**Four-limbed wheel-legged research robot**

**Who and why**
- University groups studying machines that stand, roll and handle things.
- They need one robot with a limb ending in a driven wheel, two legs, and an arm with a hook. Each is ordered singly for one laboratory.

**What it must do**
- Stand on wheel limb and legs under power, with no time limit.
- Lower itself, then drive on wheels at 0.8 m/s and turn on a 2 m radius.
- Carry 0.5 kg on the hook, 220 mm from the body's centre line, all round.
- Reach 420 mm from hip to sole, and 650 mm from body to wheel centre. The wheel limb may be held out level briefly.
- Move every limb joint at 150 degrees/s or more.
- Let each foot give 20 mm in a heavy landing.

**Limits**
- Mass: 25 kg, so that two people can lift it.
- Width: 450 mm with the legs straight down.
- Supply: 100 V single phase, 1.2 kW. Amplifiers and PC may stand in the laboratory's cabinet.
- A latching emergency stop (ISO 13850) takes the torque off every joint.
- Dry indoor floors, 10 to 35 °C.

**Business**
- One a year.
- Price aim: 60,000 euros without cabinet and PC. No tooling can be spread over later orders.

**Maker**
- A small machine builder with lathes, mills, welding and a paint booth. Suppliers nearby do casting, moulding, sheet metal, all common kinds of 3D printing, gear cutting and heat treatment. Catalogue parts arrive within weeks.

The designer's answer:

## What the joints must hold

Two cases size the wheel limb. Held out level, it has about 9.5 kg beyond its shoulder, centred 0.36 m out: 9.5 × 9.81 × 0.36 = 34 N m, briefly. Lowering the body onto its wheels asks about 22 N m of the shoulder; standing asks about 10 N m of a hip. The last two are estimates, still to be tested.

Speed bounds the gearing from the other side. 150 degrees/s is 25 rpm, so a 3,000 rpm motor may be geared down by 120 at most. A 100 W motor gives 0.318 N m; at 80% efficiency the shoulder needs 22 / (0.318 × 0.8) = 86:1. A 50 W motor at the hip needs 10.4 / (0.159 × 0.8) = 82:1. The ratio 100:1 fits both limits and runs at 180 degrees/s.

## Where the motors go

| Choice | Taken | Rejected, and why |
|---|---|---|
| Body joints | 100:1 on 50 and 100 W motors | 21:1 on the same 100 W motor gives 5.3 N m. At 21:1 the shoulder needs 1.3 N m, so a motor of 400 W or more, at least 0.7 kg heavier, out of a margin of 2 kg for twelve axes |
| Shoulder, elbow, hook lift | Motor along the link, 1:1 mitre gears | A 100 W gearmotor across the joint is 163 mm long; the whole yoke is 106 mm wide |
| Knee | Motor 60 mm below the hip, belt to the knee | On the knee, 147 mm further out, it adds 0.67 × 9.81 × 0.147 = 1.0 N m to the hip of a leg held level |
| Driven wheel | Motor along the limb, mitre gears, belt | A 171 mm gearmotor beside a 26 mm wheel is wider than the 138 mm fork |
| Frames | Printed nylon, metal where stress demands it | Milling 28 different frame pieces once asks programs and set-ups for each; printing spares most of them |

The wheel limb swivels, then pitches twice. Upper arm 300 mm, lower arm 374 mm and the 70 mm yoke put the axle 744 mm out along the limb. Each leg swings sideways, then has hip and knee: 207 + 268 = 475 mm. The hook arm turns on top of the column and lifts. Two free 100 mm wheels under the torso carry the body while it drives; the swivel then steers.

## Torque, axis by axis

Demands are estimates without brakes, to be tested. Those for standing and lowering are for 22 kg; at 25 kg lowering asks 22 × 25 / 22 = 25 N m of the shoulder, all of its rated torque.

| Axis | Asked, N m | Rated / peak, N m |
|---|---|---|
| Swivel | 3 standing, 32 stretched | 25 / 36 |
| Shoulder | 22 lowering, 34 stretched | 25 / 36 |
| Elbow | 13 | 25 / 36 |
| Leg swing | 7 | 20.8 / 20.8 |
| Hip | 10.4 | 12.5 / 16 |
| Knee | 5 | 10.6 / 10.6 |
| Turret, lift | 1.2, 2.2 | 2.9 / 10.6 |
| Wheel | 23 kg × 1 m/s² × 0.075 m = 1.7 | 5.4 / 20.1 |

Amplifier limits hold swings and knees to what the printed hip carriers and the belts bear. The payload alone asks 0.5 × 9.81 × 0.256 = 1.3 N m of the lift, so that arm keeps a fast 21:1.

## Mitre joints in nylon links

The motor's gear walks round a twin fixed to the yoke. At 36 N m the teeth carry 36 / 0.0208 = 1,730 N, so the gears are hardened steel, module 2. Two 4 mm dowels on a 28 mm circle take the torque into one cheek: 1,290 N each on 4 × 5.5 mm, or 58 MPa. PA12 yields at about 42 MPa, so both wheel-limb yokes are milled aluminium. The lightly loaded turret yoke stays nylon.

Each wheel-limb link turns on three 6901 bearings, two beside the gears. The axle's head and screwed cap clamp bearings, spacers, gear and hub, so the thrust does not push the cheeks apart. A shim and a faced ring set the backlash.

## Wheel and feet that give

The wheel unit slides 8 mm on a miniature rail against an 18 N/mm spring. Its housing holds both cross-shaft bearings and the gearhead's pilot in one piece, which fixes how the gears' axes cross; shims set the mesh. The fork plates slide 1 mm either way to tension the belt.

Each foot is a rubber ball on an 8 mm rod, in a ball bushing, with 31 mm of travel against a 5.1 N/mm spring.

## How the pieces are made

| Pieces | Material | Process, and what it asks |
|---|---|---|
| Torso, links, turret yoke, housings, fork, driven wheel, legs, hook, tie plates | PA12 | Powder printing: shells split at the motors, brass inserts; bearing seats bored or reamed |
| Wheel-limb yokes | 6061-T6 | Milled, 10 mm inside radii, painted; dowel holes reamed with the hub |
| Hip rings and hubs | 6061-T6 | Milled |
| Wheel hub | 6061-T6 | Turned, keyway cut, painted |
| Gear shafts, gear hubs, axles, wheel shafts | 42CrMo4 | Turned; keyseats and holes milled, keyways cut in the hubs |
| Axle caps, free-wheel axle | Stainless 303 | Turned |
| Foot rods | Hardened shaft | Turned ends and grooves |
| Spacers; belt rollers | Brass; acetal | Turned |
| Wheel spring | Spring steel | Coiled |

Bought: twelve servo gearmotors, gears, belts, pulleys, bearings, rail, foot springs, free wheels and fasteners.

## Twenty-four leads and a tether

Every motor has a power and an encoder lead, 6 mm thick. Each lead from a moving link is tied or strapped to that link and again to the torso, and the loops between take the motion. A clamp grips all 24, six wide and four high, between rubber pads, to keep the tether's pull off the plugs; its grip is to be tested.

## Assembly and service

The torso closes round the swivel and turret motors; swing motors and free wheels follow. Each link closes round its motor. The upper arm is pinned into its yoke first; the lower arm follows with the wheel unit already on it. Hip motors go in from behind and get their plugs at once, and each leg is screwed on complete. The other plugs, the ties and the clamp's bar come last. To reach an arm motor, pull the joint's axle and take the link out of its yoke. Then remove whatever is screwed to the link's far end, the flange bolts, any cable strap, the tie plates, the cover's two screws and the cover.

## Check against the brief

- **Standing without limit:** to be tested; the hip is estimated at 83% of rated for 22 kg. That makes 83 × 23 / 22 = 87% without brakes, and 83 × 25 / 22 = 94% if they use up the margin to 25 kg.
- **Lowering itself:** to be tested; at 25 kg the shoulder is estimated to need 25 N m, all of its rated torque; its motor can peak at 36.
- **0.8 m/s, 2 m radius:** to be tested. The controller allows 1 m/s and a bend of about 1.7 m.
- **0.5 kg at 220 mm, all round:** missed. The hook point reaches 256 mm, but the tether rises beside the column and blocks part of the circle. The tether must run out below the hook arm and its hanging load, and rise only beyond their reach; its way past the legs and the wheel limb has to be worked out. Torque is to be tested.
- **Leg and wheel reach:** met, 475 mm for the 420 asked and 744 mm for 650. Holding the wheel limb out level at full stretch asks 34 of 36 N m, and brakes at shoulder and elbow would add up to 0.22 × 9.81 × (0.2 + 0.5) = 1.5 N m, which leaves 0.5. So the controller keeps the elbow bent in that pose, with the axle at the 650 mm asked: about 35.5 × (650 − 70) / (744 − 70) = 31 N m, to be tested.
- **150 degrees/s:** met, 180 at the slowest joints.
- **Foot gives 20 mm:** met, 31 mm of travel, of which standing uses about 6 and leaves 25.
- **25 kg:** 23 kg estimated without brakes and leads, to be weighed with both. Their masses have to be added up before release; if they pass 2 kg together, the frames must be lightened.
- **450 mm width:** to be checked with brakes. Without them it is 388 mm over the belt tensioners' screws, which leaves 62 / 2 = 31 mm a side for the length of the leg motors' brakes.
- **100 V, 1.2 kW:** motor ratings add up to 1.2 kW at the shafts but do not peak together. Losses and the PC come on top, so the draw is to be worked out for each programmed move, and tested.
- **Emergency stop:** a latching button opens every amplifier's torque-off input; to be tested against ISO 13850. Holding the robot up after it is missed, for want of brakes.
- **Indoor use:** dry floors suit the unsealed frames; motor heat at 35 °C is to be tested.
- **One a year:** met, no tooling.
- **Price:** not costed. Printed frames and catalogue gearmotors serve it, but quotes for all pieces and the assembly hours have to be set against the 60,000 euros before anything is ordered.

Trade-offs and open hazards:
- There are no brakes, so after a stop the robot sinks. Hands go under it only on its wheels or a stand. That rule is not enough: the nine motors that carry the body must get spring-applied holding brakes. Longer shells, brake cores in the power leads and hips set further apart have to be worked out for them, and all told they may add less than 2 / 9 = 0.22 kg per axis, since the leads share that margin. The model that follows has neither these brakes nor the tether's new path, and is not to be released without both.
- Held out level, even with its elbow bent, the wheel limb exceeds rated torque, so the amplifiers' thermal limits end that pose. At the trip 9.5 kg would drop, so the controller times the pose and lowers the limb at half the time to the trip. That time is to be measured first, with the motors bearing the limb and warm from standing, and a prop just clear below to catch it. The controller allows the pose again only after the motors have cooled to that state, which is to be timed too.
- It cannot lift a foot while standing; it moves its legs freely only on its wheels.
- The free wheels are 105 mm apart, so cornering speed is capped.
- The mitre gears tilt their gearhead's bearing with 1,730 N × 52 mm = 90 N m, which the supplier must confirm.

design.py (build123d, millimetres) builds the pieces and their assembly, and ends with product, the parts list, where each made piece names the folder of its shop programs. Its other words: bodies: what moves as one, the first standing still; joins: how the copies of a body hold; joints: a tree, each at 0 in the pose drawn; stops: copies that meet at the end of a range; couples: gears, screws, belts and cables; springs: their two ends; cables: drawn only; order: each copy with the way it comes from, and how far; show: about six seconds of the product at work; yearly: how many are made in a year; spec: the ratings, loads, sizes and flows of such a product; drives: what moves each axis; tools: tool points with their payload; balances: it walks, flies, swims or balances; tolerances: datums, sizes and fits that matter, by piece. Part 1 of 4:

FILE: design.py
import math
from collections import defaultdict
from contextlib import contextmanager
from functools import cache
from types import SimpleNamespace as Sizes

from build123d import *


SWIVEL, SHOULDER, ELBOW = -8, -2.5, 95.5
TURRET, LIFT = -35, 82
SWING = {"right": 10, "left": 3}  # outward
HIP = {"right": 92, "left": 91}  # down from straight back
KNEE = {"right": 12, "left": 14}
RANGES = {"swivel": (-100, 100), "shoulder": (-120, 120), "elbow": (-90, 100), "swing": (-30, 90), "hip": (-110, 110),
          "knee": (-120, 120), "turret": (-180, 180), "lift": (-115, 115)}
WHEEL_SAG, WHEEL_STROKE = 4, 8  # the stop keeps the wheel motor off the upper arm with the elbow shut
FOOT_SAG, FOOT_STROKE = 6, 31

# ---------------------------------------------------------------- axes and links
SWIVEL_X, SWIVEL_Z, SWIVEL_TILT = 113, 40.3, 45  # the swivel's output face on the torso
UPPER_ARM, LOWER_ARM, WHEEL_OFFSET = 300, 374, 79
SWING_Y, HIP_X, HIP_OUT = 78.5, -62, 85
THIGH, SHIN = 207, 268
LIFT_Z = 210
PASSIVE_X, PASSIVE_Z = 74, -88

# ---------------------------------------------------------------- fits and fastenings
LEAD_IN, SPACER_EDGE = 0.5, 0.3
SLIP = 0.02  # off a shaft that slides into a bearing, gear or hub
PRESS = 0.01  # across a bearing seat in metal
TIGHT = 0.04  # across a press fit in nylon; bearing seats are bored after printing
PUSH = 0.1  # across a hole in nylon that is reamed after printing
LOCATE = 0.04  # across a pilot, boss or cap that a machined bore locates
SNUG, ROOM = 0.2, 0.5  # across a printed pilot, and across a printed pocket
EDGE = 2  # radius on the long edges of printed links
CLEAR = {3: 3.4, 4: 4.5, 5: 5.5, 6: 6.6}
FITTED = 4.2  # for M4 screws that carry a joint's torque
FINE = 4.3  # ISO 273 fine, M4: drilled after printing, in one set-up with the pilot or seat that the screws stand round
HEAD_ROOM = Sizes(d=7.6, depth=4)  # for an M4 cap screw's head
WASHER = Sizes(bore=4.3, d=12, thick=1)  # DIN 9021, M4
PITCH = {3: 0.5, 4: 0.7, 5: 0.8, 6: 1, 8: 1.25}
NUT = {3: (5.5, 2.4), 4: (7, 3.2), 5: (8, 4.7), 8: (13, 6.8)}  # ISO 4032: across flats, height
LOCK_NUT = {4: 5, 5: 6.2, 8: 9.2}  # ISO 10511: height over the nylon ring
KEYS = {12: Sizes(width=4, seat=2.5, way=1.8), 10: Sizes(width=3, seat=1.8, way=1.4)}  # DIN 6885, by shaft
SHIM, SHIMS = 0.5, {12: 18, 10: 16}  # DIN 988, by shaft: picked from 0.1 to 1 to set a mitre gear's backlash
BEARINGS = {"625": (5, 16, 5), "608": (8, 22, 7), "6800": (10, 19, 5), "6901": (12, 24, 6)}
TIE_PITCH, TIE_WIDTH, TIE_THICK = 20, 10, 3
PILOT_LENGTH = 2

# ---------------------------------------------------------------- gearmotors: z = 0 on the mounting face, output toward +z
BODY_RATIO, BODY_SPEED = 100, 180  # two planetary stages on the nine axes that carry the body, and their degrees a second
SMALL = Sizes(name="Small", side=40, corners=54, flange=5, pilot=40, pilot_length=4, nose=15, output=24, recess=5, bolt=3,
              bolt_circle=46, wall=6, waist=29, cone=(35, 40), length=48.5, taps=3, tap_circle=18, motor=40, motor_length=56.5,
              cap=8, access=(0, 35), watts=50, ratio=21, rated=2.9, peak=10.6, speed=858, grams=(240, 60, 250, 120))
MEDIUM = Sizes(name="Medium", side=60, corners=80, flange=8, pilot=56, pilot_length=8, nose=21, output=40, recess=14, bolt=5,
               bolt_circle=70, wall=8, waist=58, cone=(41, 55), length=65, taps=6, tap_circle=30, motor=40, motor_length=68.5,
               cap=8, access=(0, 50), watts=100, ratio=BODY_RATIO, rated=25, peak=36, speed=BODY_SPEED, grams=(320, 80, 560, 440))
LEG = Sizes(**vars(SMALL) | dict(name="Leg", ratio=BODY_RATIO, rated=12.5, peak=16, speed=BODY_SPEED))  # hips and knees, in the small frame
LARGE = Sizes(**vars(MEDIUM) | dict(name="Large", cone=(46, 49), motor=60, motor_length=80, cap=4.5, access=(-15, 57), watts=400, ratio=5,
                                    rated=5.4, peak=20.1, speed=3600, grams=(850, 250, 560, 440)))
TORQUE_LIMITS = {"swing": 20.8, "knee": 10.6}  # N m: their amplifiers hold these axes to what hip carriers and knee belts bear
TAP_DEPTH, CAP_D, ROTOR_SHAFT = 8, 20, 8
PLUGS = {"Power": Sizes(ahead=27, height=11), "Encoder": Sizes(ahead=10, height=9)}  # in line, from the motor's rear end
PLUG_SIDE, PLUG_PEG, PLUG_DEPTH, PLUG_BOSS = 16, 10, 4, 5
ANGLED = Sizes(height=9, outlet=4.5, boss=8, nose=2, aside=13, screw=4, head=1)  # low plugs, whose leads run along the motor
OUTLETS = {"Rear": Sizes(way=-1, passes="Power"), "Front": Sizes(way=1, passes="Encoder")}  # one lead passes beside the other's plug

# ---------------------------------------------------------------- pitch joints: a mitre gear walks round its fixed twin
MITRE_TEETH, BACKLASH = 25, 0.15
CHEEK_IN, CHEEK_OUT = 45, 53
HUB_FLANGE, HUB_BOSS, HUB_CIRCLE = 5, 6, 26
HUB_DOWEL, HUB_DOWEL_LENGTH, HUB_DOWEL_CIRCLE = 4, 16, 28  # two dowels carry the wheel arm's torque from fixed gear to hub and cheek
HUB_DOWEL_SEAT = HUB_DOWEL - 0.02  # reamed through hub and cheek screwed together, and tight in both
GEAR_DOWEL_GRIP, GEAR_DOWEL_DEPTH = 5.5, 7  # how far they reach into the gear's back, and their holes there
YOKE_FILLET = 10  # inside the milled yokes
HUB_CUP, CUP_WALL, BOND = 2.5, 2, 0.04  # the fixed gear is bonded into a cup on its hub
CAP_FLOOR, CAP_DRAW = 3.5, 0.5  # the cap stands off the axle's end, so that its screw clamps bearings, gear and hub
RING, BEARING_SUNK = 4, 3  # the ring is faced to set the backlash, and lies in the mouth of its bearing's seat
WEB_BACK, WEB_SCREW_BACK = -14, -3  # the bulkhead round a link's bearings, screwed to the cover
SHAFT_FLANGE = 7
ARM_JOINT = Sizes(name="Arm", drive=MEDIUM, module=2, face=12, front=15.5, back=40, gear_hub=40, set_at=34, set_way=-1, set_length=12,
                  output=52, axle=12, bearing="6901", boss=30, boss_from=-14.5, hub=(44, 18 - LOCATE), axle_key=(33, 32), shaft_key=20,
                  reach=70, base=13, half=20, corner=(10, 9), nose=33, nose_corner=14, half_y=36, half_z=36, room=30.25,
                  yoke_screw=16, lug=(30, 31), open_to=37, open_y=-13, ties=(45, 95, 147), cap=15 - LOCATE, spacer=14.6, tunnel=56.2,
                  web_screws=(-5, 12), play=LOCATE, screw_hole=FITTED, rows=(2, 1))  # two bearings beside the gears, one in the lug
LIFT_JOINT = Sizes(name="Lift", drive=SMALL, module=1.5, face=9, front=11.5, back=28, gear_hub=30, set_at=24.5, set_way=1, set_length=8,
                   output=35.5, axle=10, bearing="6800", boss=25, boss_from=-10.5, hub=(34, 16), axle_key=(31, 36), shaft_key=12,
                   reach=46, base=10, bevel=(7.5, 3.5), half=17.5, corner=(12, 1), nose=29, nose_corner=12, half_y=26, half_z=27, room=21,
                   yoke_screw=12, lug=(21, 24), open_to=26, open_y=-10, ties=(34, 93), cap=14, spacer=12.6, tunnel=42,
                   web_screws=(-5, 7), play=PUSH, screw_hole=FINE, rows=(1, 1))
LUG_OUT = CHEEK_IN - RING + BEARING_SUNK
BOX_END, STRAP_Y, STRAP_Z, WINDOW_END = 152, 22, 26, 211  # the arm's box, and the straps beside its motor
LOWER_END, FOREARM_END = 223, 168
FOREARM_WINDOWS = ((50, 80), (108, 156.5))
TUNNEL_RELIEF = 9  # the forearm's cover is open so far down, where the gear's tunnel meets the rebate for the lug
VENT_Y, VENT_WIDTH = (-22, 0, 22), 3

# ---------------------------------------------------------------- torso
PLATE_X, PLATE_Y, PLATE_Z = -13, 113, 35
TORSO_Y = 36
TORSO_BOLTS = ((-6, 22), (-6, -18), (22, 22))
COLUMN_X, COLUMN_Y, COLUMN_TIES = 26, 25, (103, 123, 143)
SWIVEL_TIES = ((-30, 1), (-30, -1), (-75, -1))  # along the housing, top or bottom
CRADLE_X, CRADLE_WIDTH, CRADLE_SCREW_Z = 67.5, 25, 31
PASSIVE_D, PASSIVE_Y, PASSIVE_SLEEVE, PASSIVE_AXLE = 100, (40, 65), 68, 8

# ---------------------------------------------------------------- wheel unit: x = 0 on the cross shaft, +x toward its motor
FORK = 100
HOUSING_TOP, HOUSING_Z, HOUSING_WAIST, HOUSING_TIES = 185, 37, (60, 144), (50, 156, 176)
SPANNER_Y, SPANNER_THICK = 15, 8
GEARBOX_X, FORK_IN, FORK_THICK = (-15, 36), (-50, 64), 7  # the left plate stands further out, beside the belt
GEARBOX_ROOM, GEARBOX_HOLES = (-41, 55.5), [(x, y) for x in (4, 24) for y in VENT_Y]
GEARBOX_END, COVER_SKIN = 44, 3  # the cover laps over the gearbox's roof from here to the motor's flange
CROSS_SHAFT_TURN = -6 * 360 / MITRE_TEETH  # its set screws look out of the gearbox's open end
FORK_SCREWS = [(x, z) for x in (4, 24) for z in (-20, 20)]
TAKE_UP, TONGUE_X, TONGUE_WIDTH = 1, (19, 30), 12  # each fork plate slides this far either way to tension the belt
JACK_Z, JACK_OUT, LEDGE, LEDGE_OUT = 20, 1.5, 6, 8  # two screws in each wall of the gearbox push on a ledge of the fork plate
RETAINER, RETAINER_SCREWS = 4, [(15.5 - FORK, z) for z in (-6.5, 6.5)]
FORK_KEYS, FORK_COLLAR, COLLAR_END = (28, -40), 16, 44
WHEEL_D, WHEEL_WIDTH, SPOKES, TREAD_RIBS = 150, 26, 8, 90
WHEEL_SCREW_CIRCLE, WHEEL_HUB_CIRCLE, WHEEL_HUB_FLANGE, WHEEL_PILOT = 104, 34, 4, 20
WHEEL_PULLEY = Sizes(teeth=24, tip=37, flange=43, width=30, belt=25)
RAIL_X, RAIL_HOLES, RAIL_SCREWS, RAIL_SEAT = (72, 222), range(78, 219, 20), (78, 138, 158, 218), 35.5
CARRIAGE_X, CARRIAGE_TOP = (166, 86), 10
CARRIAGE_HOLES = [(x, y) for x in (-8, 8) for y in (-7.5, 7.5)]
SPRING_Z, WHEEL_SPRING = 19, Sizes(outer=18, wire=2.5, coils=6, free=37, fitted=32)  # 18 N/mm
STOP_SCREW, STOP_THREAD = 40, 9.5
BRACKET_FOOT, BRACKET_SCREWS = 7, [(x, y) for x in (2, 22) for y in (-19, 19)]

# ---------------------------------------------------------------- legs
CARRIER_Z, CARRIER_Y, CARRIER_TIES = 26, (-24, 30), (-14, 18)
CAP_SCREW_Y, CAP_SCREW_Z = 1, 12  # two set screws press the gearhead onto the carrier's floor
HIP_RING_SIDE, HIP_RING_R, HIP_RING_PLATE = 45, 6, 2  # takes all four bolts of the gearhead's flange
THIGH_IN, THIGH_OUT, THIGH_Z, HIP_RECESS, HIP_SUNK = 15.5, 25.5, 15, 1, 6
HIP_HUB_END, HIP_HUB_CORNER = 22, 4
HIP_SLOT, THIGH_TIES = (4, -10), (17.5, 100, 145)
KNEE_MOTOR_X = 60
WEB_X, WEB_SCREW_X, WEB_SCREW_Z, WEB_SUNK = (95, 172), (103, 133, 163), 10, 4
WEB_WAIST = [(WEB_X[0], 10), (109, 3), (116, 3), (164, THIGH_Z), (WEB_X[1], THIGH_Z)]  # clears the belt at the roller's full travel
KNEE_PULLEY = Sizes(teeth=36, tip=56.2, flange=61, width=17, belt=15)
PULLEY_FLANGE, PULLEY_SUNK = 2, 2.5
GROOVE_D, GROOVE_DEPTH, TOOTH_TIP, BELT_BACK, BELT_PITCH = 3.2, 2.2, 0.45, 1.5, 5  # HTD 5M
KNEE_AXLE, KNEE_BEARING_Y, KNEE_BORE, KNEE_SPACER = 8, 7.5, 16, 11.5  # each bearing lies in the pulley and in one cheek of the shin
KNEE_SPOTS = [(17, z) for z in (-9, 9)]
TENSIONER_X, TENSIONER_TOP, TENSIONER_ROOF, TENSIONER_EAR, TENSION_SCREW_X = (98, 138), -42, 5.5, 3, 126
ROLLER_X, ROLLER_Z, ROLLER_D, ROLLER_WIDTH, ROLLER_PIN = 113, -24, 28, 16, 5  # its travel takes up belts of 479 to 481.5
ROLLER_FORK_X, ROLLER_FORK_Z, ROLLER_FORK_Y, ROLLER_SCREW = (-9, 22), (-11, 6), 13, 12  # from the roller's axis
SHIN_Y, SHIN_Z, SHIN_END, LATTICE, LATTICE_Y = 15, 15.5, 149, range(50, 123, 12), 11
STRUT, CLIP_SLOT, STRUT_GAP = 3.5, (-1.2, 0.5), 4  # the clip's slot parts one strut, whose ends are cut square
BUSHING_D, BUSHING, ROD_D, ROD_TOP, CLIP_SEAT, ROD_THREAD = 15, 45, 8, 95, 99, 10
FOOT_R, FOOT_FLAT = 10.5, 10.5
FOOT_SPRING = Sizes(outer=18, inner=9, coils=26)

# ---------------------------------------------------------------- tool, straps and cables
TOOL, STEM, HOOK_X, HOOK_SPINE, HOOK_SCREW_X, HOOK_SCREW_Z = 112, 6, (16, 100), 7, 35, 10
TOOL_SCREWS, TOOL_BASE = [(y, z) for y in (-15, 15) for z in (-15, 15)], 7
BAND_X, BAND_WIDTH, BAND_THICK = {"Arm": 120, "Lift": 79}, 13, 1.2
CABLE_D = 6
CLAMP_X, CLAMP_Y, CLAMP_COLUMNS, CLAMP_ROWS = 44, 56, 6, 4  # all 24 cables, left of the column and ahead of the knee motor's sweep
CLAMP_WIDTH, CLAMP_FLOOR, CLAMP_POST, CLAMP_BAR = 20, 5, 9, 7
CLAMP_PAD, CLAMP_TONGUE, CLAMP_TAKE_UP = 4, 7, 4  # a rubber pad, squeezed from 5, on either side; the bar stands off its posts
CLAMP_BACK, CLAMP_SCREWS = -22, ((3, 31.5), (27, 31.5), (-17, 40), (-17, 63))  # on the torso: two in its box, two in its cross plate
U_TURN = 21  # the tightest lead from the front, on its way round into the clamp
CABLE_TIE = Sizes(width=4.8, thick=1.2, head=(7, 6, 4), post=12, bar=4, notch=1.5, slot=2)  # and the printed post that it goes round
TIED = {"Pair": (ANGLED.aside + CABLE_D, CABLE_D), "Quad": (2 * CABLE_D, 2 * CABLE_D),  # width and height of the leads in each tie
        "Column": (CLAMP_ROWS * CABLE_D, 3 * CABLE_D), "Clamp": (3 * CABLE_D, CLAMP_ROWS * CABLE_D)}
COLUMN_POST_X, COLUMN_POST_Z, BELLY_POST_Y, SADDLE = -36, 108, 24, 7
ELBOW_POST_Y, ELBOW_POST_Z, KNEE_TIE_AHEAD, POST_ARM = -53, 32, 53.5, 13
TETHER = Vector(153, 90, 267), Vector(61, 90, 495)  # its wrapped length, seen from the torso
BUNDLE_FAN, BUNDLE_BEND = Vector(112, 76, 53), (Vector(172, 90, 112), Vector(178, 90, 190))  # where the cables gather under it
WRAP_D, WRAP_BAND, WRAP_PITCH, TETHER_RINGS = 40, 21, 24, (32, 19)

# ---------------------------------------------------------------- sizes that follow
SWIVEL_FACE = Pos(SWIVEL_X, 0, SWIVEL_Z) * Rot(0, -SWIVEL_TILT, 0)
TURRET_Z = LIFT_Z - LIFT_JOINT.reach
COLUMN_TOP = TURRET_Z - SMALL.nose + SMALL.wall
UPPER_END = UPPER_ARM - ARM_JOINT.reach
CROSS_SHAFT_X = LOWER_ARM - WHEEL_SAG - FORK
CARRIER_X = PLATE_X - MEDIUM.nose
HIP_FLANGE_Y = HIP_OUT - THIGH_OUT + HIP_RECESS - SMALL.nose
PULLEY_Y = KNEE_PULLEY.width / 2 + PULLEY_FLANGE
SPRING_SEAT_X = CROSS_SHAFT_X - LOWER_END
BRACKET_FLOOR, BUMP_STOP = SPRING_SEAT_X - 8, SPRING_SEAT_X - WHEEL_STROKE + WHEEL_SAG
LEDGE_X = GEARBOX_X[0] - JACK_OUT - HEAD_ROOM.depth
HIP_GRIP = 2 * THIGH_OUT - HIP_RECESS - HIP_SUNK
BELT_WAY = ROLLER_WIDTH / 2 + ROOM
FOOT_X = SHIN - FOOT_R - FOOT_SAG
ROD = SHIN - FOOT_R - FOOT_FLAT - ROD_TOP
CLAMP_OPENING, CLAMP_STACK = CLAMP_COLUMNS * CABLE_D, CLAMP_ROWS * CABLE_D
CLAMP_BED = CLAMP_FLOOR + CLAMP_PAD
CLAMP_BAR_Z = CLAMP_BED + CLAMP_STACK + CLAMP_PAD + CLAMP_TONGUE
CLAMP_TOP = CLAMP_BAR_Z - CLAMP_TAKE_UP
CLAMP_POST_Y = (CLAMP_OPENING + CLAMP_POST) / 2
U_TURN_Y = (CLAMP_OPENING - CABLE_D) / 2 + U_TURN
WHEEL_FLANGE_X = ARM_JOINT.output + LARGE.nose
JACK_IN = (FORK_IN[1] - GEARBOX_ROOM[1]) / 2


# ================================================================ sketches and features
ADD, CUT, KEEP = Mode.ADD, Mode.SUBTRACT, Mode.INTERSECT
HERE = Location()
X, Y, Z = Vector(1, 0, 0), Vector(0, 1, 0), Vector(0, 0, 1)
SKETCH_PLANES = {"X": (Plane.YZ, X), "Y": (Plane.XZ, Y), "Z": (Plane.XY, Z)}


def point(frame, *xyz):
    return (frame * Pos(*xyz)).position


def way(frame, direction):
    return point(frame, direction) - frame.position


def facing(xyz, z_dir, x_dir=None):
    """A frame at xyz whose +z looks along z_dir."""
    return Plane(origin=xyz, z_dir=z_dir, x_dir=x_dir or (Y if abs(z_dir.X) > 0.5 else X)).location


def both(half):
    return -half, half


def polar(circle, count, first=0):
    turns = [math.radians(first + 360 * k / count) for k in range(count)]
    return [(circle / 2 * math.cos(t), circle / 2 * math.sin(t)) for t in turns]


def symmetric(points):
    """An outline that is symmetric about its first axis, from its upper half."""
    return [*points, *((u, -v) for u, v in reversed(points) if v)]


def outline(points, radius=0):
    with BuildSketch() as sketch:
        Polygon(*points, align=None)
        if radius:
            fillet(sketch.vertices(), radius)
    return sketch.sketch


def rectangle(us, vs, radius=0):
    (u0, u1), (v0, v1) = sorted(us), sorted(vs)
    return outline([(u0, v0), (u1, v0), (u1, v1), (u0, v1)], radius)


def square(side, radius=0):
    return rectangle(both(side / 2), both(side / 2), radius)


def circles(d, spots=((0, 0),)):
    with BuildSketch() as sketch, Locations(*spots):
        Circle(d / 2)
    return sketch.sketch


def slots(length, width, spots=((0, 0),), angle=0):
    with BuildSketch() as sketch, Locations(*spots):
        SlotOverall(length, width, rotation=angle)
    return sketch.sketch


def hexagon(flats):
    with BuildSketch() as sketch:
        RegularPolygon(flats / 2, 6, major_radius=False)
    return sketch.sketch


def pad(axis, span, sketch, mode=ADD, at=HERE):
    """Extrudes a sketch along an axis. It is drawn in (y, z) for X, in (x, z) for Y and in (x, y) for Z."""
    (plane, along), (start, end) = SKETCH_PLANES[axis], sorted(span)
    extrude(at * Pos(along * start) * plane.location * sketch, amount=end - start, dir=way(at, along), mode=mode)


def pocket(axis, span, sketch, at=HERE):
    pad(axis, span, sketch, CUT, at)


def spin(profile, mode=ADD, at=HERE):
    """Revolves a profile of (radius, z) about the z axis of a frame."""
    revolve(at * Plane.XZ.location * outline(profile), axis=Axis.Z.located(at), mode=mode)


def holes(frames, d, depth):
    """Flat-bottomed holes that run down from each frame's origin."""
    with Locations(*frames):
        Cylinder(d / 2, depth, align=(Align.CENTER, Align.CENTER, Align.MAX), mode=CUT)


def insert_holes(frames, thread=4, depth=6):
    holes(frames, thread + 1, depth)


def seat(at, d, depth):
    """A bore with a lead-in, which runs down from the frame's origin."""
    r = d / 2
    spin([(0, 0), (r + LEAD_IN, 0), (r, -LEAD_IN), (r, -depth), (0, -depth)], CUT, at)


def head_size(thread):
    return 2.24 * thread  # ISO 10642


def countersinks(frames, thread, depth, sunk=0):
    top, r = head_size(thread) / 2, CLEAR[thread] / 2
    for at in frames:
        spin([(0, 2), (top, 2), (top, -sunk), (r, r - top - sunk), (r, -depth), (0, -depth)], CUT, at)


def pilot(at, d, play=SNUG):
    """A short spigot with a lead-in, which stands on the frame's origin."""
    r = (d - play) / 2
    spin([(0, 0), (r, 0), (r, PILOT_LENGTH - LEAD_IN), (r - LEAD_IN, PILOT_LENGTH), (0, PILOT_LENGTH)], at=at)


def stepped(sections, bore=0, edge=LEAD_IN):
    """The profile of a turned piece from its sections (diameter, from, to), with every outer edge chamfered."""
    radii = [0, *(d / 2 for d, _, _ in sections), 0]
    profile = []
    for before, after, (d, start, end) in zip(radii, radii[2:], sections):
        r = d / 2
        profile += [(r - edge, start), (r, start + edge)] if r > before else [(r, start)]
        profile += [(r, end - edge), (r - edge, end)] if r > after else [(r, end)]
    start, end, r = sections[0][1], sections[-1][2], bore / 2
    return profile + ([(r + edge, end), (r, end - edge), (r, start + edge), (r + edge, start)] if bore else [(0, end), (0, start)])


def keyseat(d, middle, length):
    key = KEYS[d]
    pocket("X", (d / 2 - key.seat, d), slots(length, key.width, [(0, middle)], 90))


def keyway(d, span):
    key = KEYS[d]
    pocket("Z", span, rectangle((0, d / 2 + key.way), both(key.width / 2)))


def tie_screws(plate):
    return [plate * Pos(x, 0, 0) for x in both(TIE_PITCH / 2)]


def tie_holes(plates):
    insert_holes([screw for plate in plates for screw in tie_screws(plate)])


def tie_loop(kind):
    width, height = TIED[kind]
    return [(-width / 2, -CABLE_TIE.bar), (width / 2, -CABLE_TIE.bar), (width / 2, height), (-width / 2, height)]


def ring_round(loop, thick):
    inside = outline(loop, EDGE)
    with BuildSketch() as ring:
        add(inside)
        offset(amount=thick)
        add(inside, mode=CUT)
    return ring.sketch


def tie_post(at, kind, depth=CABLE_TIE.bar):
    """A bar with the way for a cable tie round it. The leads lie on z = 0 and run along x."""
    length = both(CABLE_TIE.post / 2)
    pad("X", length, rectangle(both(TIED[kind][0] / 2 + CABLE_TIE.notch), (-depth, 0)), at=at)
    if kind == "Pair":  # a rib keeps them apart
        pad("X", length, rectangle(both((ANGLED.aside - CABLE_D - ROOM) / 2), (0, CABLE_D - 1)), at=at)
    pocket("X", both((CABLE_TIE.width + ROOM) / 2), ring_round(tie_loop(kind), CABLE_TIE.slot), at)


# ---------------------------------------------------------------- places that pieces share
def flange_bolts(drive):
    return polar(drive.bolt_circle, 4, 45)


def output_taps(drive):
    return polar(drive.tap_circle, drive.taps)


def plug_place(drive, plug):
    return facing((drive.motor / 2, 0, plug.ahead - drive.length - drive.motor_length), X)


def outlet_place(outlet, kind):
    """Where the lead leaves a plug, along +z."""
    if not outlet:
        return Pos(0, 0, PLUGS[kind].height + PLUG_BOSS)
    along, passes = OUTLETS[outlet].way, OUTLETS[outlet].passes == kind
    return facing((ANGLED.aside * passes, along * (PLUG_SIDE / 2 + ANGLED.nose), ANGLED.outlet), along * Y)


def rear_post(drive):
    """The tie post just behind a motor with rear outlets."""
    behind = drive.length + drive.motor_length + ROOM + CABLE_TIE.post / 2
    return facing((drive.motor / 2 + ANGLED.outlet - CABLE_D / 2, ANGLED.aside / 2, -behind), X, -Z)


def link_motor(joint, plugs=Y):
    """Where the gearmotor lies in a link whose pitch axis is Y."""
    return facing((joint.output + joint.drive.nose, 0, 0), -X, plugs)


def side_ties(stations, half_width):
    return [facing((x, side * half_width, 0), side * Y, Z) for side in (-1, 1) for x in stations]


def yoke_screws(joint):
    return [facing((0, 0, 0), X, Z) * Pos(u, v, 0) for u, v in output_taps(joint.drive)]


def bearing_seats(joint):
    return facing((0, joint.boss_from, 0), -Y), facing((0, LUG_OUT, 0), Y)


def seat_depths(joint):
    return [BEARING_SUNK + count * BEARINGS[joint.bearing][2] for count in joint.rows]


def web_screws(joint, depth):
    return [facing((WEB_SCREW_BACK, y, -depth), -Z) for y in joint.web_screws]


SWIVEL_MOTOR = SWIVEL_FACE * facing((-MEDIUM.nose, 0, 0), X, Z)
TURRET_MOTOR = facing((0, 0, TURRET_Z - SMALL.nose), Z, -X)
HIP_MOTOR = facing((HIP_X, HIP_FLANGE_Y, 0), Y, Z)
WHEEL_MOTOR = link_motor(ARM_JOINT, -Y)
KNEE_MOTOR = facing((KNEE_MOTOR_X, -THIGH_OUT, 0), Y, X)
HIP_OUTPUT = facing((0, HIP_RECESS - THIGH_OUT, 0), Y, -X)
CARRIER_OUTPUT = facing((CARRIER_X, 0, 0), -X, Z)
TORSO_TIES = [*(facing((side * COLUMN_X, 0, z), side * X, Y) for side in (-1, 1) for z in COLUMN_TIES),
              *(SWIVEL_FACE * facing((x, 0, side * TORSO_Y), side * Z, Y) for x, side in SWIVEL_TIES)]
CRADLE_FEET = [facing((CRADLE_X, TORSO_Y, z), Y) for z in both(CRADLE_SCREW_Z)]
CLAMP_PLACE = Pos(CLAMP_X, CLAMP_Y, PLATE_Z)
CLAMP_FEET = [Pos(x - CLAMP_X, y - CLAMP_Y, 0) for x, y in CLAMP_SCREWS]
CLAMP_POSTS = [Pos(0, y, CLAMP_TOP) for y in both(CLAMP_POST_Y)]
CLAMP_INSERTS = [CLAMP_PLACE * foot for foot in CLAMP_FEET]
CLAMP_TIE_POST = Pos(0, U_TURN_Y + U_TURN + CABLE_D, CLAMP_BED) * Rot(0, 0, 180)
COLUMN_POST = facing((COLUMN_POST_X, COLUMN_Y, COLUMN_POST_Z), Y, X)
BELLY_POSTS = [SWIVEL_FACE * facing((SWIVEL_TIES[1][0], y, -TORSO_Y - SADDLE), -Z, Y) for y in both(BELLY_POST_Y)]
HIP_POST, WHEEL_POST = HIP_MOTOR * Rot(0, 0, 180) * rear_post(SMALL), WHEEL_MOTOR * rear_post(LARGE)
ELBOW_POST_X = sum(point(link_motor(ARM_JOINT) * plug_place(MEDIUM, plug), 0, 0, 0).X for plug in PLUGS.values()) / 2
ELBOW_POST = facing((ELBOW_POST_X, ELBOW_POST_Y, ELBOW_POST_Z), -Y, Z)
KNEE_TIE = KNEE_MOTOR * facing((SMALL.motor / 2, 0, KNEE_TIE_AHEAD - SMALL.length - SMALL.motor_length), X, Z)
CRADLE_TIE = facing((0, SWING_Y + CARRIER_Z, 0), Y, Z)
CARRIER_TIE_PLATES = [facing((HIP_X, y, side * CARRIER_Z), side * Z, X) for side in (-1, 1) for y in CARRIER_TIES]
CAP_SCREWS = [facing((HIP_X - CARRIER_Z, CAP_SCREW_Y, z), -X) for z in both(CAP_SCREW_Z)]
CABLE_TIE_PLATE = facing((ARM_JOINT.ties[-1], 0, ARM_JOINT.half_z), Z, Y)
RAIL_INSERTS = [Pos(x, 0, RAIL_SEAT) for x in RAIL_SCREWS]
STOP_SCREW_SEAT = facing((LOWER_END, 0, SPRING_Z), X)
FORK_FACES = [facing((0, y, 0), math.copysign(1, y) * Y, X) for y in FORK_IN]
FORK_INSERTS = [face * Pos(x, z, 0) for face in FORK_FACES for x, z in FORK_SCREWS]
JACKS = [facing((GEARBOX_X[0], y, -JACK_IN), -X) for y in both(JACK_Z)]
JACK_INSERTS = [face * jack for face in FORK_FACES for jack in JACKS]
HUB_DOWELS = polar(HUB_DOWEL_CIRCLE, 2, 45)
RETAINER_INSERTS = [facing((x, y, 0), -Z) for x, y in RETAINER_SCREWS]
BRACKET_INSERTS = [facing((x, y, -HOUSING_Z), -Z) for x, y in BRACKET_SCREWS]
CARRIAGE_Z = RAIL_SEAT + CARRIAGE_TOP - WHEEL_OFFSET
CARRIAGE_SCREWS = [Pos(x + u, v, -ARM_JOINT.room) for x in CARRIAGE_X for u, v in CARRIAGE_HOLES]
WEB_SPOTS = [(x, z) for x in WEB_SCREW_X for z in both(WEB_SCREW_Z)]
KNEE_SET_SCREW_Y = (THIGH_IN + THIGH_OUT) / 2
THIGH_SCREWS = [facing((x, -THIGH_OUT, 0), -Y) for x in THIGH_TIES]
THIGH_INSERTS = [facing((x, THIGH_IN, 0), -Y) for x in THIGH_TIES]
TOOL_INSERTS = [facing((FOREARM_END, y, z), X) for y, z in TOOL_SCREWS]
SHIN_SCREWS = [facing((x, side * SHIN_Y, z), side * Y) for side in (-1, 1) for x, z in KNEE_SPOTS]


# ================================================================ bought parts
def shank(d, length):
    tip = 0.12 * d
    return [(d / 2, tip - length), (d / 2 - tip, -length), (0, -length)]


def make_cap_screw(d, length):
    head, key = {3: (5.5, 2.5), 4: (7, 3), 5: (8.5, 4)}[d]
    with BuildPart() as screw:
        spin([(0, d), (0.45 * head, d), (head / 2, 0.9 * d), (head / 2, 0), (d / 2, 0), *shank(d, length)])
        pocket("Z", (0.45 * d, d), hexagon(key))
    return screw.part


def make_button_screw(length):
    with BuildPart() as screw:
        with BuildSketch(Plane.XZ):
            with BuildLine():
                Polyline((3.8, 0.33), (3.8, 0), (2, 0), *shank(4, length), (0, 2.2), (1.55, 2.2))
                ThreePointArc((1.55, 2.2), (2.85, 1.5), (3.8, 0.33))
            make_face()
        revolve(axis=Axis.Z)
        pocket("Z", (0.9, 2.2), hexagon(2.5))
    return screw.part


def make_countersunk_screw(d, length):
    top = head_size(d) / 2
    with BuildPart() as screw:
        spin([(0, 0), (top, 0), (d / 2, d / 2 - top), *shank(d, length)])
        pocket("Z", (-0.44 * d, 0), hexagon(d / 2 + 0.5))
    return screw.part


def make_set_screw(length):
    with BuildPart() as screw:
        spin([(0, 0), (2, 0), *shank(4, length)])
        pocket("Z", (-2, 0), hexagon(2))
    return screw.part


def make_stop_screw():
    with BuildPart() as screw:  # ISO 7379, 6 mm shoulder, M5
        spin(stepped([(5, -STOP_THREAD, 0), (6, 0, STOP_SCREW), (10, STOP_SCREW, STOP_SCREW + 4.5)], edge=0.2))
        pocket("Z", (STOP_SCREW + 2, STOP_SCREW + 4.5), hexagon(3))
    return screw.part


def make_nut(d):
    flats, height = NUT[d]
    with BuildPart() as nut:
        pad("Z", (0, height), hexagon(flats))
        corner, drop = 0.6 * flats, 0.075 * flats
        spin([(d / 2, 0), (flats / 2, 0), (corner, drop), (corner, height - drop), (flats / 2, height), (d / 2, height)], KEEP)
    return nut.part


def make_lock_nut(d):
    flats, height = NUT[d]
    with BuildPart() as nut:
        add(make_nut(d))
        spin([(d / 2, height), (0.47 * flats, height), (0.4 * flats, LOCK_NUT[d]), (d / 2, LOCK_NUT[d])])
    return nut.part


def make_tube(bore, outside, start, end):
    with BuildPart() as tube:
        pad("Z", (start, end), circles(outside))
        pocket("Z", (start, end), circles(bore))
    return tube.part


def make_washer():
    return make_tube(WASHER.bore, WASHER.d, 0, WASHER.thick)


def make_shim(shaft):
    return make_tube(shaft + 0.1, SHIMS[shaft], 0, SHIM)


def make_insert(d, length):
    return make_tube(d, d + 1, -length, 0)


def make_dowel(d, length):
    with BuildPart() as dowel:
        spin(stepped([(d, 0, length)], edge=d / 10))
    return dowel.part


def make_key(shaft, length):
    width = KEYS[shaft].width
    with BuildPart() as key:
        pad("X", (0, width), slots(length, width, angle=90))
    return key.part


def race(number):
    bore, outside, _ = BEARINGS[number]
    return bore + 0.32 * (outside - bore)


def make_inner_ring(number):
    bore, _, width = BEARINGS[number]
    return make_tube(bore, race(number), 0, width)


def make_outer_ring(number):
    _, outside, width = BEARINGS[number]
    return make_tube(race(number) + 0.1, outside, 0, width)


def make_clip():
    with BuildPart() as clip:  # DIN 6799, groove 6
        pad("Z", (0, 0.7), circles(12))
        pocket("Z", (0, 0.7), circles(6))
        pocket("Z", (0, 0.7), rectangle((0, 6), both(2.6)))
    return clip.part


def carrier_profile(drive, play):
    """The gearhead's planet carrier with the race of its cross-roller bearing."""
    r, race_r, rear = drive.waist / 2 - 5 + play, drive.waist / 2 - 2 + play, -drive.length / 2 - play
    return [(r, drive.pilot_length + 0.2), (r, 2 + play), (race_r, 2 + play), (race_r, -3 - play), (r, -3 - play), (r, rear), (0, rear)]


def make_gearhead(drive):
    corner, waist, (cone_from, cone_to) = drive.corners / 2, drive.waist / 2, drive.cone
    with BuildPart() as head:
        spin([(0, drive.pilot_length), (drive.pilot / 2, drive.pilot_length), (drive.pilot / 2, 0), (corner, 0), (corner, -drive.flange),
              (waist, -drive.flange), (waist, -cone_from), (corner, -cone_to), (corner, -drive.length), (0, -drive.length)])
        if drive in (SMALL, LEG):  # ribs along the waist
            for angle in (0, 90):
                pad("Z", (-cone_to, -drive.flange), rectangle(both(drive.side / 2 - 1), both(2.5)), at=Rot(0, 0, angle))
        pad("Z", (-drive.length, drive.nose), square(drive.side + 0.01), KEEP)
        pocket("Z", (-drive.flange, 0), circles(CLEAR[drive.bolt], flange_bolts(drive)))
        aside, behind = drive.access
        holes([facing((drive.side / 2 + 1, aside, -behind), X)], drive.side / 5, drive.side / 8)  # cap over the input clamp
        spin([(0, drive.pilot_length + 0.2), *carrier_profile(drive, 0.05)], CUT)
        pocket("Z", (-drive.length, 0), circles(ROTOR_SHAFT + 1))
    return head.part


def make_output(drive):
    ring, rear, front = drive.pilot / 2 - 0.25, drive.pilot_length + 0.2, drive.nose - 2.2
    with BuildPart() as output:
        spin([(0, drive.nose), (drive.output / 2, drive.nose), (drive.output / 2, front), (ring, front), (ring, rear), *carrier_profile(drive, 0)])
        pocket("Z", (drive.nose - 3, drive.nose), circles(drive.recess))
        pocket("Z", (drive.nose - TAP_DEPTH, drive.nose), circles(4, output_taps(drive)))
        pocket("Z", (-drive.length, -drive.length / 4), circles(ROTOR_SHAFT + 0.1))  # room for the sun wheel
    return output.part


def rotor_profile(drive, play):
    """Shaft, magnets and encoder disc."""
    front, rear = -drive.length, -drive.length - drive.motor_length
    shaft, magnets = ROTOR_SHAFT / 2 + play / 4, drive.motor / 4 + play
    return [(shaft, front - 9 + play), (magnets, front - 9 + play), (magnets, rear + 22 - play), (shaft, rear + 22 - play), (shaft, rear + 9 + play),
            (12 + play, rear + 9 + play), (12 + play, rear + 8 - play), (0, rear + 8 - play)]


def plug_peg(side):
    half = side / 2
    return outline([(-half, -half), (half, -half), (half, half - 3), (half - 3, half), (-half, half)])  # one corner keys it


def make_motor(drive):
    front, rear = -drive.length, -drive.length - drive.motor_length
    with BuildPart() as motor:
        pad("Z", (rear, front), square(drive.motor, 3))
        for z in (front - 7, rear + 34):  # seams of the end shields
            pocket("Z", (z - 0.6, z), square(drive.motor + 1))
            pad("Z", (z - 0.6, z), square(drive.motor - 1, 3))
        pocket("Z", (rear + 34, front - 7), circles(drive.motor / 4, polar(drive.motor * 1.3, 4, 45)))  # flutes over its own screws
        spin(stepped([(CAP_D, rear - drive.cap, rear + 1)], edge=1))
        spin([(0, front), (ROTOR_SHAFT / 2 + 0.05, front), *rotor_profile(drive, 0.2)], CUT)
        for plug in PLUGS.values():
            pocket("Z", (-PLUG_DEPTH, 0), plug_peg(PLUG_PEG - TIGHT), plug_place(drive, plug))
    return motor.part


def make_rotor(drive):
    sun = -drive.length / 4 - 0.5
    with BuildPart() as rotor:
        spin([(0, sun), (ROTOR_SHAFT / 2, sun), *rotor_profile(drive, 0)])
    return rotor.part


def make_plug(kind):
    height = PLUGS[kind].height
    with BuildPart() as plug:
        pad("Z", (0, height), square(PLUG_SIDE, 2))
        chamfer(plug.edges().group_by(Axis.Z)[-1], 1.5)
        pad("Z", (height, height + PLUG_BOSS), circles(CABLE_D + 3))
        pad("Z", (-PLUG_DEPTH, 0), plug_peg(PLUG_PEG))
    return plug.part


def make_angled_plug(outlet, kind):
    half, mouth = PLUG_SIDE / 2, outlet_place(outlet, kind)
    with BuildPart() as plug:
        pad("Z", (0, ANGLED.height), rectangle((-half, max(half, mouth.position.X + ANGLED.outlet)), both(half), 1))
        chamfer(plug.edges().group_by(Axis.Z)[-1], 0.5)
        pad("Z", (-ANGLED.nose - 1, 0), circles(ANGLED.boss), at=mouth)
        pad("Z", (-PLUG_DEPTH, 0), plug_peg(PLUG_PEG))
        for x, y in polar(PLUG_SIDE - ANGLED.screw, 2, 45):  # its two captive screws
            pad("Z", (0, ANGLED.head), circles(ANGLED.screw), at=Pos(x, y, ANGLED.height))
            pocket("Z", (0, ANGLED.head), hexagon(ANGLED.screw / 2), Pos(x, y, ANGLED.height))
    return plug.part


def tooth_gap(joint):
    """One tooth space of a mitre gear whose apex is the origin: an involute on the back cone, drawn in toward the apex."""
    m, pressure = joint.module, math.radians(20)
    cone = m * MITRE_TEETH / math.sqrt(2)
    base, involute = cone * math.cos(pressure), lambda a: math.tan(a) - a
    flank = []
    for r in (cone + m * k for k in (-1.25, -0.6, 0, 0.55, 1.2)):
        half = (math.pi * m + BACKLASH * 2) / 4 / cone - involute(pressure) + involute(math.acos(min(base / r, 1)))
        flank.append((r * math.cos(half) - cone, r * math.sin(half)))
    across = [Rot(0, 45, 0) * Pos(0, 0, cone * k) * outline(symmetric([(u * k, v * k) for u, v in flank])) for k in (0.55, 1.1)]
    return Solid.make_loft([section.wire() for section in across], ruled=True)


@cache
def make_mitre_gear(name):
    joint = {"Arm": ARM_JOINT, "Lift": LIFT_JOINT}[name]
    pitch, depth, bore, hub = joint.module * MITRE_TEETH / 2, joint.module / math.sqrt(2), joint.axle / 2, joint.gear_hub / 2
    toe = joint.front * (pitch + depth) / (pitch - depth)
    with BuildPart() as gear:
        spin([(bore, joint.front), (toe, joint.front), (pitch + depth, pitch - depth), (pitch - 2 * depth, pitch + 2 * depth),
              (hub, pitch + 2 * depth), (hub, joint.back), (bore, joint.back)])
        gap = tooth_gap(joint)
        add([Rot(0, 0, 360 * (k + 0.5) / MITRE_TEETH) * gap for k in range(MITRE_TEETH)], mode=CUT)
        keyway(joint.axle, (joint.front, joint.back))
        holes([facing((0, joint.set_way * hub, joint.set_at), joint.set_way * Y)], 4, hub)
        if joint is ARM_JOINT:
            holes([Pos(u, v, joint.back) for u, v in HUB_DOWELS], FITTED, GEAR_DOWEL_DEPTH)
    return gear.part


def pulley_teeth(pulley):
    with BuildSketch() as teeth:
        Circle(pulley.tip / 2)
        with PolarLocations((pulley.tip + GROOVE_D) / 2 - GROOVE_DEPTH, pulley.teeth):
            Circle(GROOVE_D / 2, mode=CUT)
        fillet(teeth.vertices().filter_by(lambda corner: abs(Vector(corner).length - pulley.tip / 2) < 1e-4), TOOTH_TIP)
    return teeth.sketch


@cache
def flanged_pulley():
    half, rim = KNEE_PULLEY.width / 2, KNEE_PULLEY.flange / 2
    flange = [(0, half), (0, PULLEY_Y), (rim - 8.8, PULLEY_Y), (rim - 8, PULLEY_Y - 0.8), (rim - 0.3, PULLEY_Y - 0.8), (rim, PULLEY_Y - 1.1), (rim, half)]
    with BuildPart() as pulley:
        pad("Z", both(half), pulley_teeth(KNEE_PULLEY))
        for turn in (0, 180):
            spin(flange, at=Rot(turn, 0, 0))
    return pulley.part


def make_motor_pulley():
    with BuildPart() as pulley:
        add(flanged_pulley())
        for side in (-1, 1):
            seat(facing((0, 0, side * PULLEY_Y), side * Z), SMALL.recess, PULLEY_Y)
        pocket("Z", both(PULLEY_Y), circles(FITTED, output_taps(SMALL)))
        pocket("Z", (PULLEY_Y - PULLEY_SUNK, PULLEY_Y), circles(HEAD_ROOM.d, output_taps(SMALL)))
    return pulley.part


def make_knee_pulley():
    with BuildPart() as pulley:
        add(flanged_pulley())
        for side in (-1, 1):
            seat(facing((0, 0, side * PULLEY_Y), side * Z), BEARINGS["608"][1] - PRESS, PULLEY_Y - KNEE_BEARING_Y)
        pocket("Z", both(PULLEY_Y), circles(KNEE_BORE))
        pocket("Z", both(PULLEY_Y), circles(3, KNEE_SPOTS))
    return pulley.part


def make_wheel_pulley():
    half = WHEEL_PULLEY.width / 2
    with BuildPart() as pulley:
        pad("Z", both(half), pulley_teeth(WHEEL_PULLEY))
        for side in (-1, 1):
            pad("Z", (side * (half - PULLEY_FLANGE), side * half), circles(WHEEL_PULLEY.flange))
        pocket("Z", both(half), circles(12))
        keyway(12, both(half))
        holes([facing((0, half + 5, 0), Y)], 4, half + 5)
    return pulley.part


def belt_spans(wheels, out):
    """The straight runs round wheels (centre, radius), anticlockwise; a negative radius bears on the belt's back."""
    spans = []
    for (a, ra), (b, rb) in zip(wheels, wheels[1:] + wheels[:1]):
        normal = (b - a).normalized().rotate(Axis.Z, -math.degrees(math.acos((ra - rb) / (b - a).length)))
        spans.append((a + normal * (ra + out), b + normal * (rb + out), normal))
    return spans

def make_belt(wheels, width):
    with BuildPart() as belt:
        with BuildSketch(Plane.XZ):
            for out, mode in ((BELT_BACK, ADD), (0, CUT)):
                spans = belt_spans(wheels, out)
                with BuildLine():
                    for (start, end, _), (onward, _, _) in zip(spans, spans[1:] + spans[:1]):
                        Line(start, end)
                        TangentArc(end, onward, tangent=end - start)
                make_face(mode=mode)
            for start, end, normal in spans:  # teeth are drawn on the free runs only
                run = end - start
                with Locations(*(start + run.normalized() * s - normal * 0.3 for s in range(14, int(run.length) - 12, BELT_PITCH))):
                    Circle(1.5)
        extrude(amount=width / 2, both=True)
    return belt.part


def make_knee_belt():
    r = KNEE_PULLEY.tip / 2
    roller = (Vector(ROLLER_X, ROLLER_Z), -ROLLER_D / 2 - BELT_BACK)
    return make_belt([(Vector(KNEE_MOTOR_X, 0), r), roller, (Vector(THIGH, 0), r)], KNEE_PULLEY.belt)


def make_wheel_belt():
    r = WHEEL_PULLEY.tip / 2
    return make_belt([(Vector(-FORK, 0), r), (Vector(0, 0), r)], WHEEL_PULLEY.belt)


def rail_section(play):
    half, groove, top = 4.5 + play, 3.7 + play, 6.5 + play
    right = [(half, 0), (half, 3.6), (groove, 4.4), (half, 5.2), (half, top)]
    return outline([*right, *((-y, z) for y, z in reversed(right))])


def make_rail():
    with BuildPart() as rail:  # MGN9
        pad("X", RAIL_X, rail_section(0))
        spots = [(x, 0) for x in RAIL_HOLES]
        pocket("Z", (0, 3), circles(3.5, spots))
        pocket("Z", (3, 7), circles(6, spots))
    return rail.part


def make_carriage():
    with BuildPart() as carriage:  # MGN9H
        pad("X", both(20), rectangle(both(10), (2, CARRIAGE_TOP), 0.5))
        pocket("X", both(20), rail_section(0.05))
        pocket("Z", (CARRIAGE_TOP - 3.5, CARRIAGE_TOP), circles(3, CARRIAGE_HOLES))
    return carriage.part


def make_passive_sleeve():
    with BuildPart() as sleeve:
        spin(stepped([(12, TORSO_Y, 46), (16, 46, 59), (12, 59, PASSIVE_SLEEVE)], PASSIVE_AXLE + 0.1, 0.3))
    return sleeve.part


def make_passive_hub():
    (near, far), rim = PASSIVE_Y, PASSIVE_D / 2 - 6
    middle = (near + far) / 2
    half = [(8.05, 6.55), (6.05, 6.55), (6.05, 12.5), (11, 12.5), (14, 4), (rim - 12, 2), (rim - 5, 6), (rim - 2, 12.5), (rim, 12.5)]
    with BuildPart() as hub:
        spin([(r, middle + z) for r, z in symmetric(half)])
    return hub.part


def make_passive_tyre():
    with BuildPart() as tyre:
        spin([(r, z) for r, ends in ((PASSIVE_D / 2 - 6, PASSIVE_Y), (PASSIVE_D / 2, PASSIVE_Y[::-1])) for z in ends])
        fillet(tyre.edges().filter_by(GeomType.CIRCLE).group_by(SortBy.RADIUS)[-1], 4)
    return tyre.part


def make_foot():
    with BuildPart() as foot:
        Sphere(FOOT_R)
        pad("Z", (0, FOOT_FLAT), circles(FOOT_SPRING.outer + 1))
        pocket("Z", (FOOT_FLAT - ROD_THREAD - 2, FOOT_FLAT), circles(6))
    return foot.part


def make_foot_spring():
    length, outer, inner, ribs = FOOT_X - FOOT_FLAT - SHIN_END, FOOT_SPRING.outer / 2, FOOT_SPRING.inner / 2, 4 * FOOT_SPRING.coils
    with BuildPart() as spring:
        with BuildSketch(Plane.XZ):
            with BuildLine():
                Spline(*((outer - 0.2 * math.sin(math.pi * k / 4) ** 2, length * k / ribs) for k in range(ribs + 1)))
                Polyline((outer, length), (inner, length), (inner, 0), (outer, 0))
            make_face()
        revolve(axis=Axis.Z)
    return spring.part


def make_spiral_wrap():
    with BuildPart() as wrap:
        with BuildLine():
            path = Helix(WRAP_PITCH, (TETHER[1] - TETHER[0]).length - WRAP_BAND, WRAP_D / 2)
        sweep(Plane.XZ.location * rectangle((WRAP_D / 2 - 1, WRAP_D / 2), (0, WRAP_BAND)), path, is_frenet=True)
    return wrap.part


def make_band(loop):
    """A hook-and-loop strap round a link, drawn out over the cables that it holds."""
    with BuildPart() as strap:
        pad("X", both(BAND_WIDTH / 2), ring_round(loop, BAND_THICK))
    return strap.part


def make_arm_band():
    y, z = ARM_JOINT.half_y, ARM_JOINT.half_z
    bight = y + 2 * CABLE_D
    return make_band([(-y, -z), (y, -z), (bight, z - 3 * CABLE_D), (bight, z), (-y, z)])


def make_forearm_band():
    y, z = LIFT_JOINT.half_y, LIFT_JOINT.half_z
    bight = -z - CABLE_D
    return make_band([(-y, -z), (y - 3 * CABLE_D, bight), (y, bight), (y, z), (-y, z)])


def make_cable_tie(loop):
    """Drawn tight and cut off at its head."""
    (long, wide, high), (u, v) = CABLE_TIE.head, max(loop, key=lambda corner: corner[::-1])
    with BuildPart() as band:
        pad("X", both(CABLE_TIE.width / 2), ring_round(loop, CABLE_TIE.thick))
        pad("X", both(long / 2), rectangle((u - EDGE - wide, u - EDGE), (v, v + high), 0.5))
    return band.part


def make_knee_tie():
    side, half = SMALL.motor, SMALL.motor / 2
    return make_cable_tie([(-half, -side), (half, -side), (half, 0), (CABLE_D, CABLE_D), (EDGE - half, CABLE_D), (-half, 0)])


def make_clamp_pad():
    with BuildPart() as rubber:
        pad("Z", (-CLAMP_PAD, 0), rectangle(both(CLAMP_WIDTH / 2), both((CLAMP_OPENING - ROOM) / 2)))
    return rubber.part


def make_ball_bushing():
    return make_tube(ROD_D + 0.04, BUSHING_D, 0, BUSHING)  # LM8LUU


@cache
def gearmotor_room(name):
    """What half shells leave free round a gearmotor; they part at y = 0, and its flange nuts are pressed into a rib."""
    drive = {d.name: d for d in (SMALL, MEDIUM, LARGE)}[name]
    flats, height = NUT[drive.bolt]
    spots, rear, half, behind = flange_bolts(drive), -drive.length - drive.motor_length, (drive.side + ROOM) / 2, -drive.flange - SNUG
    bolt, rib, lead = spots[0][0], -drive.flange - height - 3, 2 * LEAD_IN
    with BuildPart() as room:
        pad("Z", (0, drive.wall), circles(drive.pilot + SNUG))
        pad("Z", (behind, 0), square(2 * half))
        pad("Z", (rib, 0), circles(drive.waist + 1))
        for angle in (0, 90):
            pad("Z", (rib, 0), rectangle(both(bolt - flats / 2 - 2.5), both(half)), at=Rot(0, 0, angle))
        for u, v in spots:
            pad("Z", (behind - height, 0), hexagon(flats - TIGHT), at=Pos(u, v, 0) * Rot(0, 0, 90))
        pad("Z", (rib, drive.wall), circles(CLEAR[drive.bolt], spots))
        pad("Z", (-drive.length - ROOM, rib), square(2 * half))
        pad("Z", (rear - 1.5, -drive.length), square(drive.motor + ROOM))
        pad("Z", (rear - drive.cap - 1, rear), circles(CAP_D + 1))
        # lead-ins for the flange, at the parting
        pad("X", both(half), outline([(0, lead), (lead, 0), (lead, behind), (0, behind - lead), (-lead, behind), (-lead, 0)]))
        pad("Z", (-drive.length - ROOM, 0), outline(symmetric([(-half - lead, 0), (-half, lead), (half, lead), (half + lead, 0)])))
    return room.part


def make_tie_plate():
    with BuildPart() as plate:
        pad("Z", (0, TIE_THICK), rectangle(both((TIE_PITCH + TIE_WIDTH) / 2), both(TIE_WIDTH / 2), 1))
        holes(tie_screws(Pos(0, 0, TIE_THICK)), CLEAR[4], TIE_THICK)
    return plate.part


@cache
def torso_half():
    half, back, gap = (0, TORSO_Y), PLATE_X - MEDIUM.wall, (SMALL.motor + ROOM) / 2
    axle = SWIVEL_FACE.inverse() * Pos(PASSIVE_X, 0, PASSIVE_Z)
    axle_x, axle_z = axle.position.X, axle.position.Z
    with BuildPart() as torso:
        # cross plate for the swing gearheads, and the box between them
        pad("X", (back, PLATE_X), outline(symmetric([(0, PLATE_Z), (PLATE_Y - 8, PLATE_Z), (PLATE_Y, PLATE_Z - 8)])))
        pad("Y", half, rectangle((back, 60), (-28, PLATE_Z)))
        # column with its front gusset
        pad("Z", (PLATE_Z, COLUMN_TOP), rectangle(both(COLUMN_X), both(COLUMN_Y), EDGE))
        pad("Y", (0, COLUMN_Y - EDGE), outline([(COLUMN_X, PLATE_Z), (40, PLATE_Z), (40, 41), (COLUMN_X, 55)]))
        # swivel housing, and the guard under its motor
        pad("X", (-100, MEDIUM.wall - MEDIUM.nose), square(2 * TORSO_Y, EDGE), at=SWIVEL_FACE)
        pad("Y", (0, STRAP_Y), outline([(-100, -STRAP_Z), (-100, -gap), (-156, -gap), (-156, 24), (-170, 24), (-170, -STRAP_Z)]), at=SWIVEL_FACE)
        # stays for the axle of the passive wheels
        pad("Y", (TORSO_Y - 8, TORSO_Y), outline([(-55, 4 - TORSO_Y), (-100, 4 - TORSO_Y), (axle_x - 9, axle_z + 6), (axle_x + 5, axle_z - 10)]), at=SWIVEL_FACE)
        pad("Y", half, circles(24, [(PASSIVE_X, PASSIVE_Z)]))
        split(bisect_by=Plane.XZ, keep=Keep.BOTTOM)
        # hollow with three bolt bosses
        pocket("Y", (0, TORSO_Y - 5), outline([(PLATE_X, -22), (2, -22), (42, 18), (42, 29), (PLATE_X, 29)], 3))
        pad("Y", half, circles(15, TORSO_BOLTS))
        pocket("Y", half, circles(CLEAR[5], TORSO_BOLTS))
        seat(facing((PASSIVE_X, TORSO_Y, PASSIVE_Z), Y), PASSIVE_AXLE + SNUG, TORSO_Y)
        # seats of the three gearmotors, and the window for the turret motor's plugs
        add([SWIVEL_MOTOR * gearmotor_room("Medium"), TURRET_MOTOR * gearmotor_room("Small")], mode=CUT)
        pocket("X", (-COLUMN_X, 0), rectangle(both(gap), (43, 88)))
        seat(facing((PLATE_X, SWING_Y, 0), X), MEDIUM.pilot + SNUG, MEDIUM.wall)
        pocket("X", (back, PLATE_X), circles(CLEAR[5], flange_bolts(MEDIUM)), Pos(0, SWING_Y, 0))
        tie_holes(TORSO_TIES)
        insert_holes(CRADLE_FEET)
        tie_post(BELLY_POSTS[1], "Quad", SADDLE)
    return torso.part


def make_torso_left():
    with BuildPart() as torso:
        add(torso_half())
        insert_holes(CLAMP_INSERTS)
        pad("X", (0, EDGE - COLUMN_X - COLUMN_POST_X), rectangle(both(TIED["Column"][0] / 2 + CABLE_TIE.notch), (-CABLE_TIE.bar, 0)), at=COLUMN_POST)
        tie_post(COLUMN_POST, "Column")
    return torso.part


def make_torso_right():
    with BuildPart() as torso:
        mirror(torso_half(), about=Plane.XZ)
    return torso.part
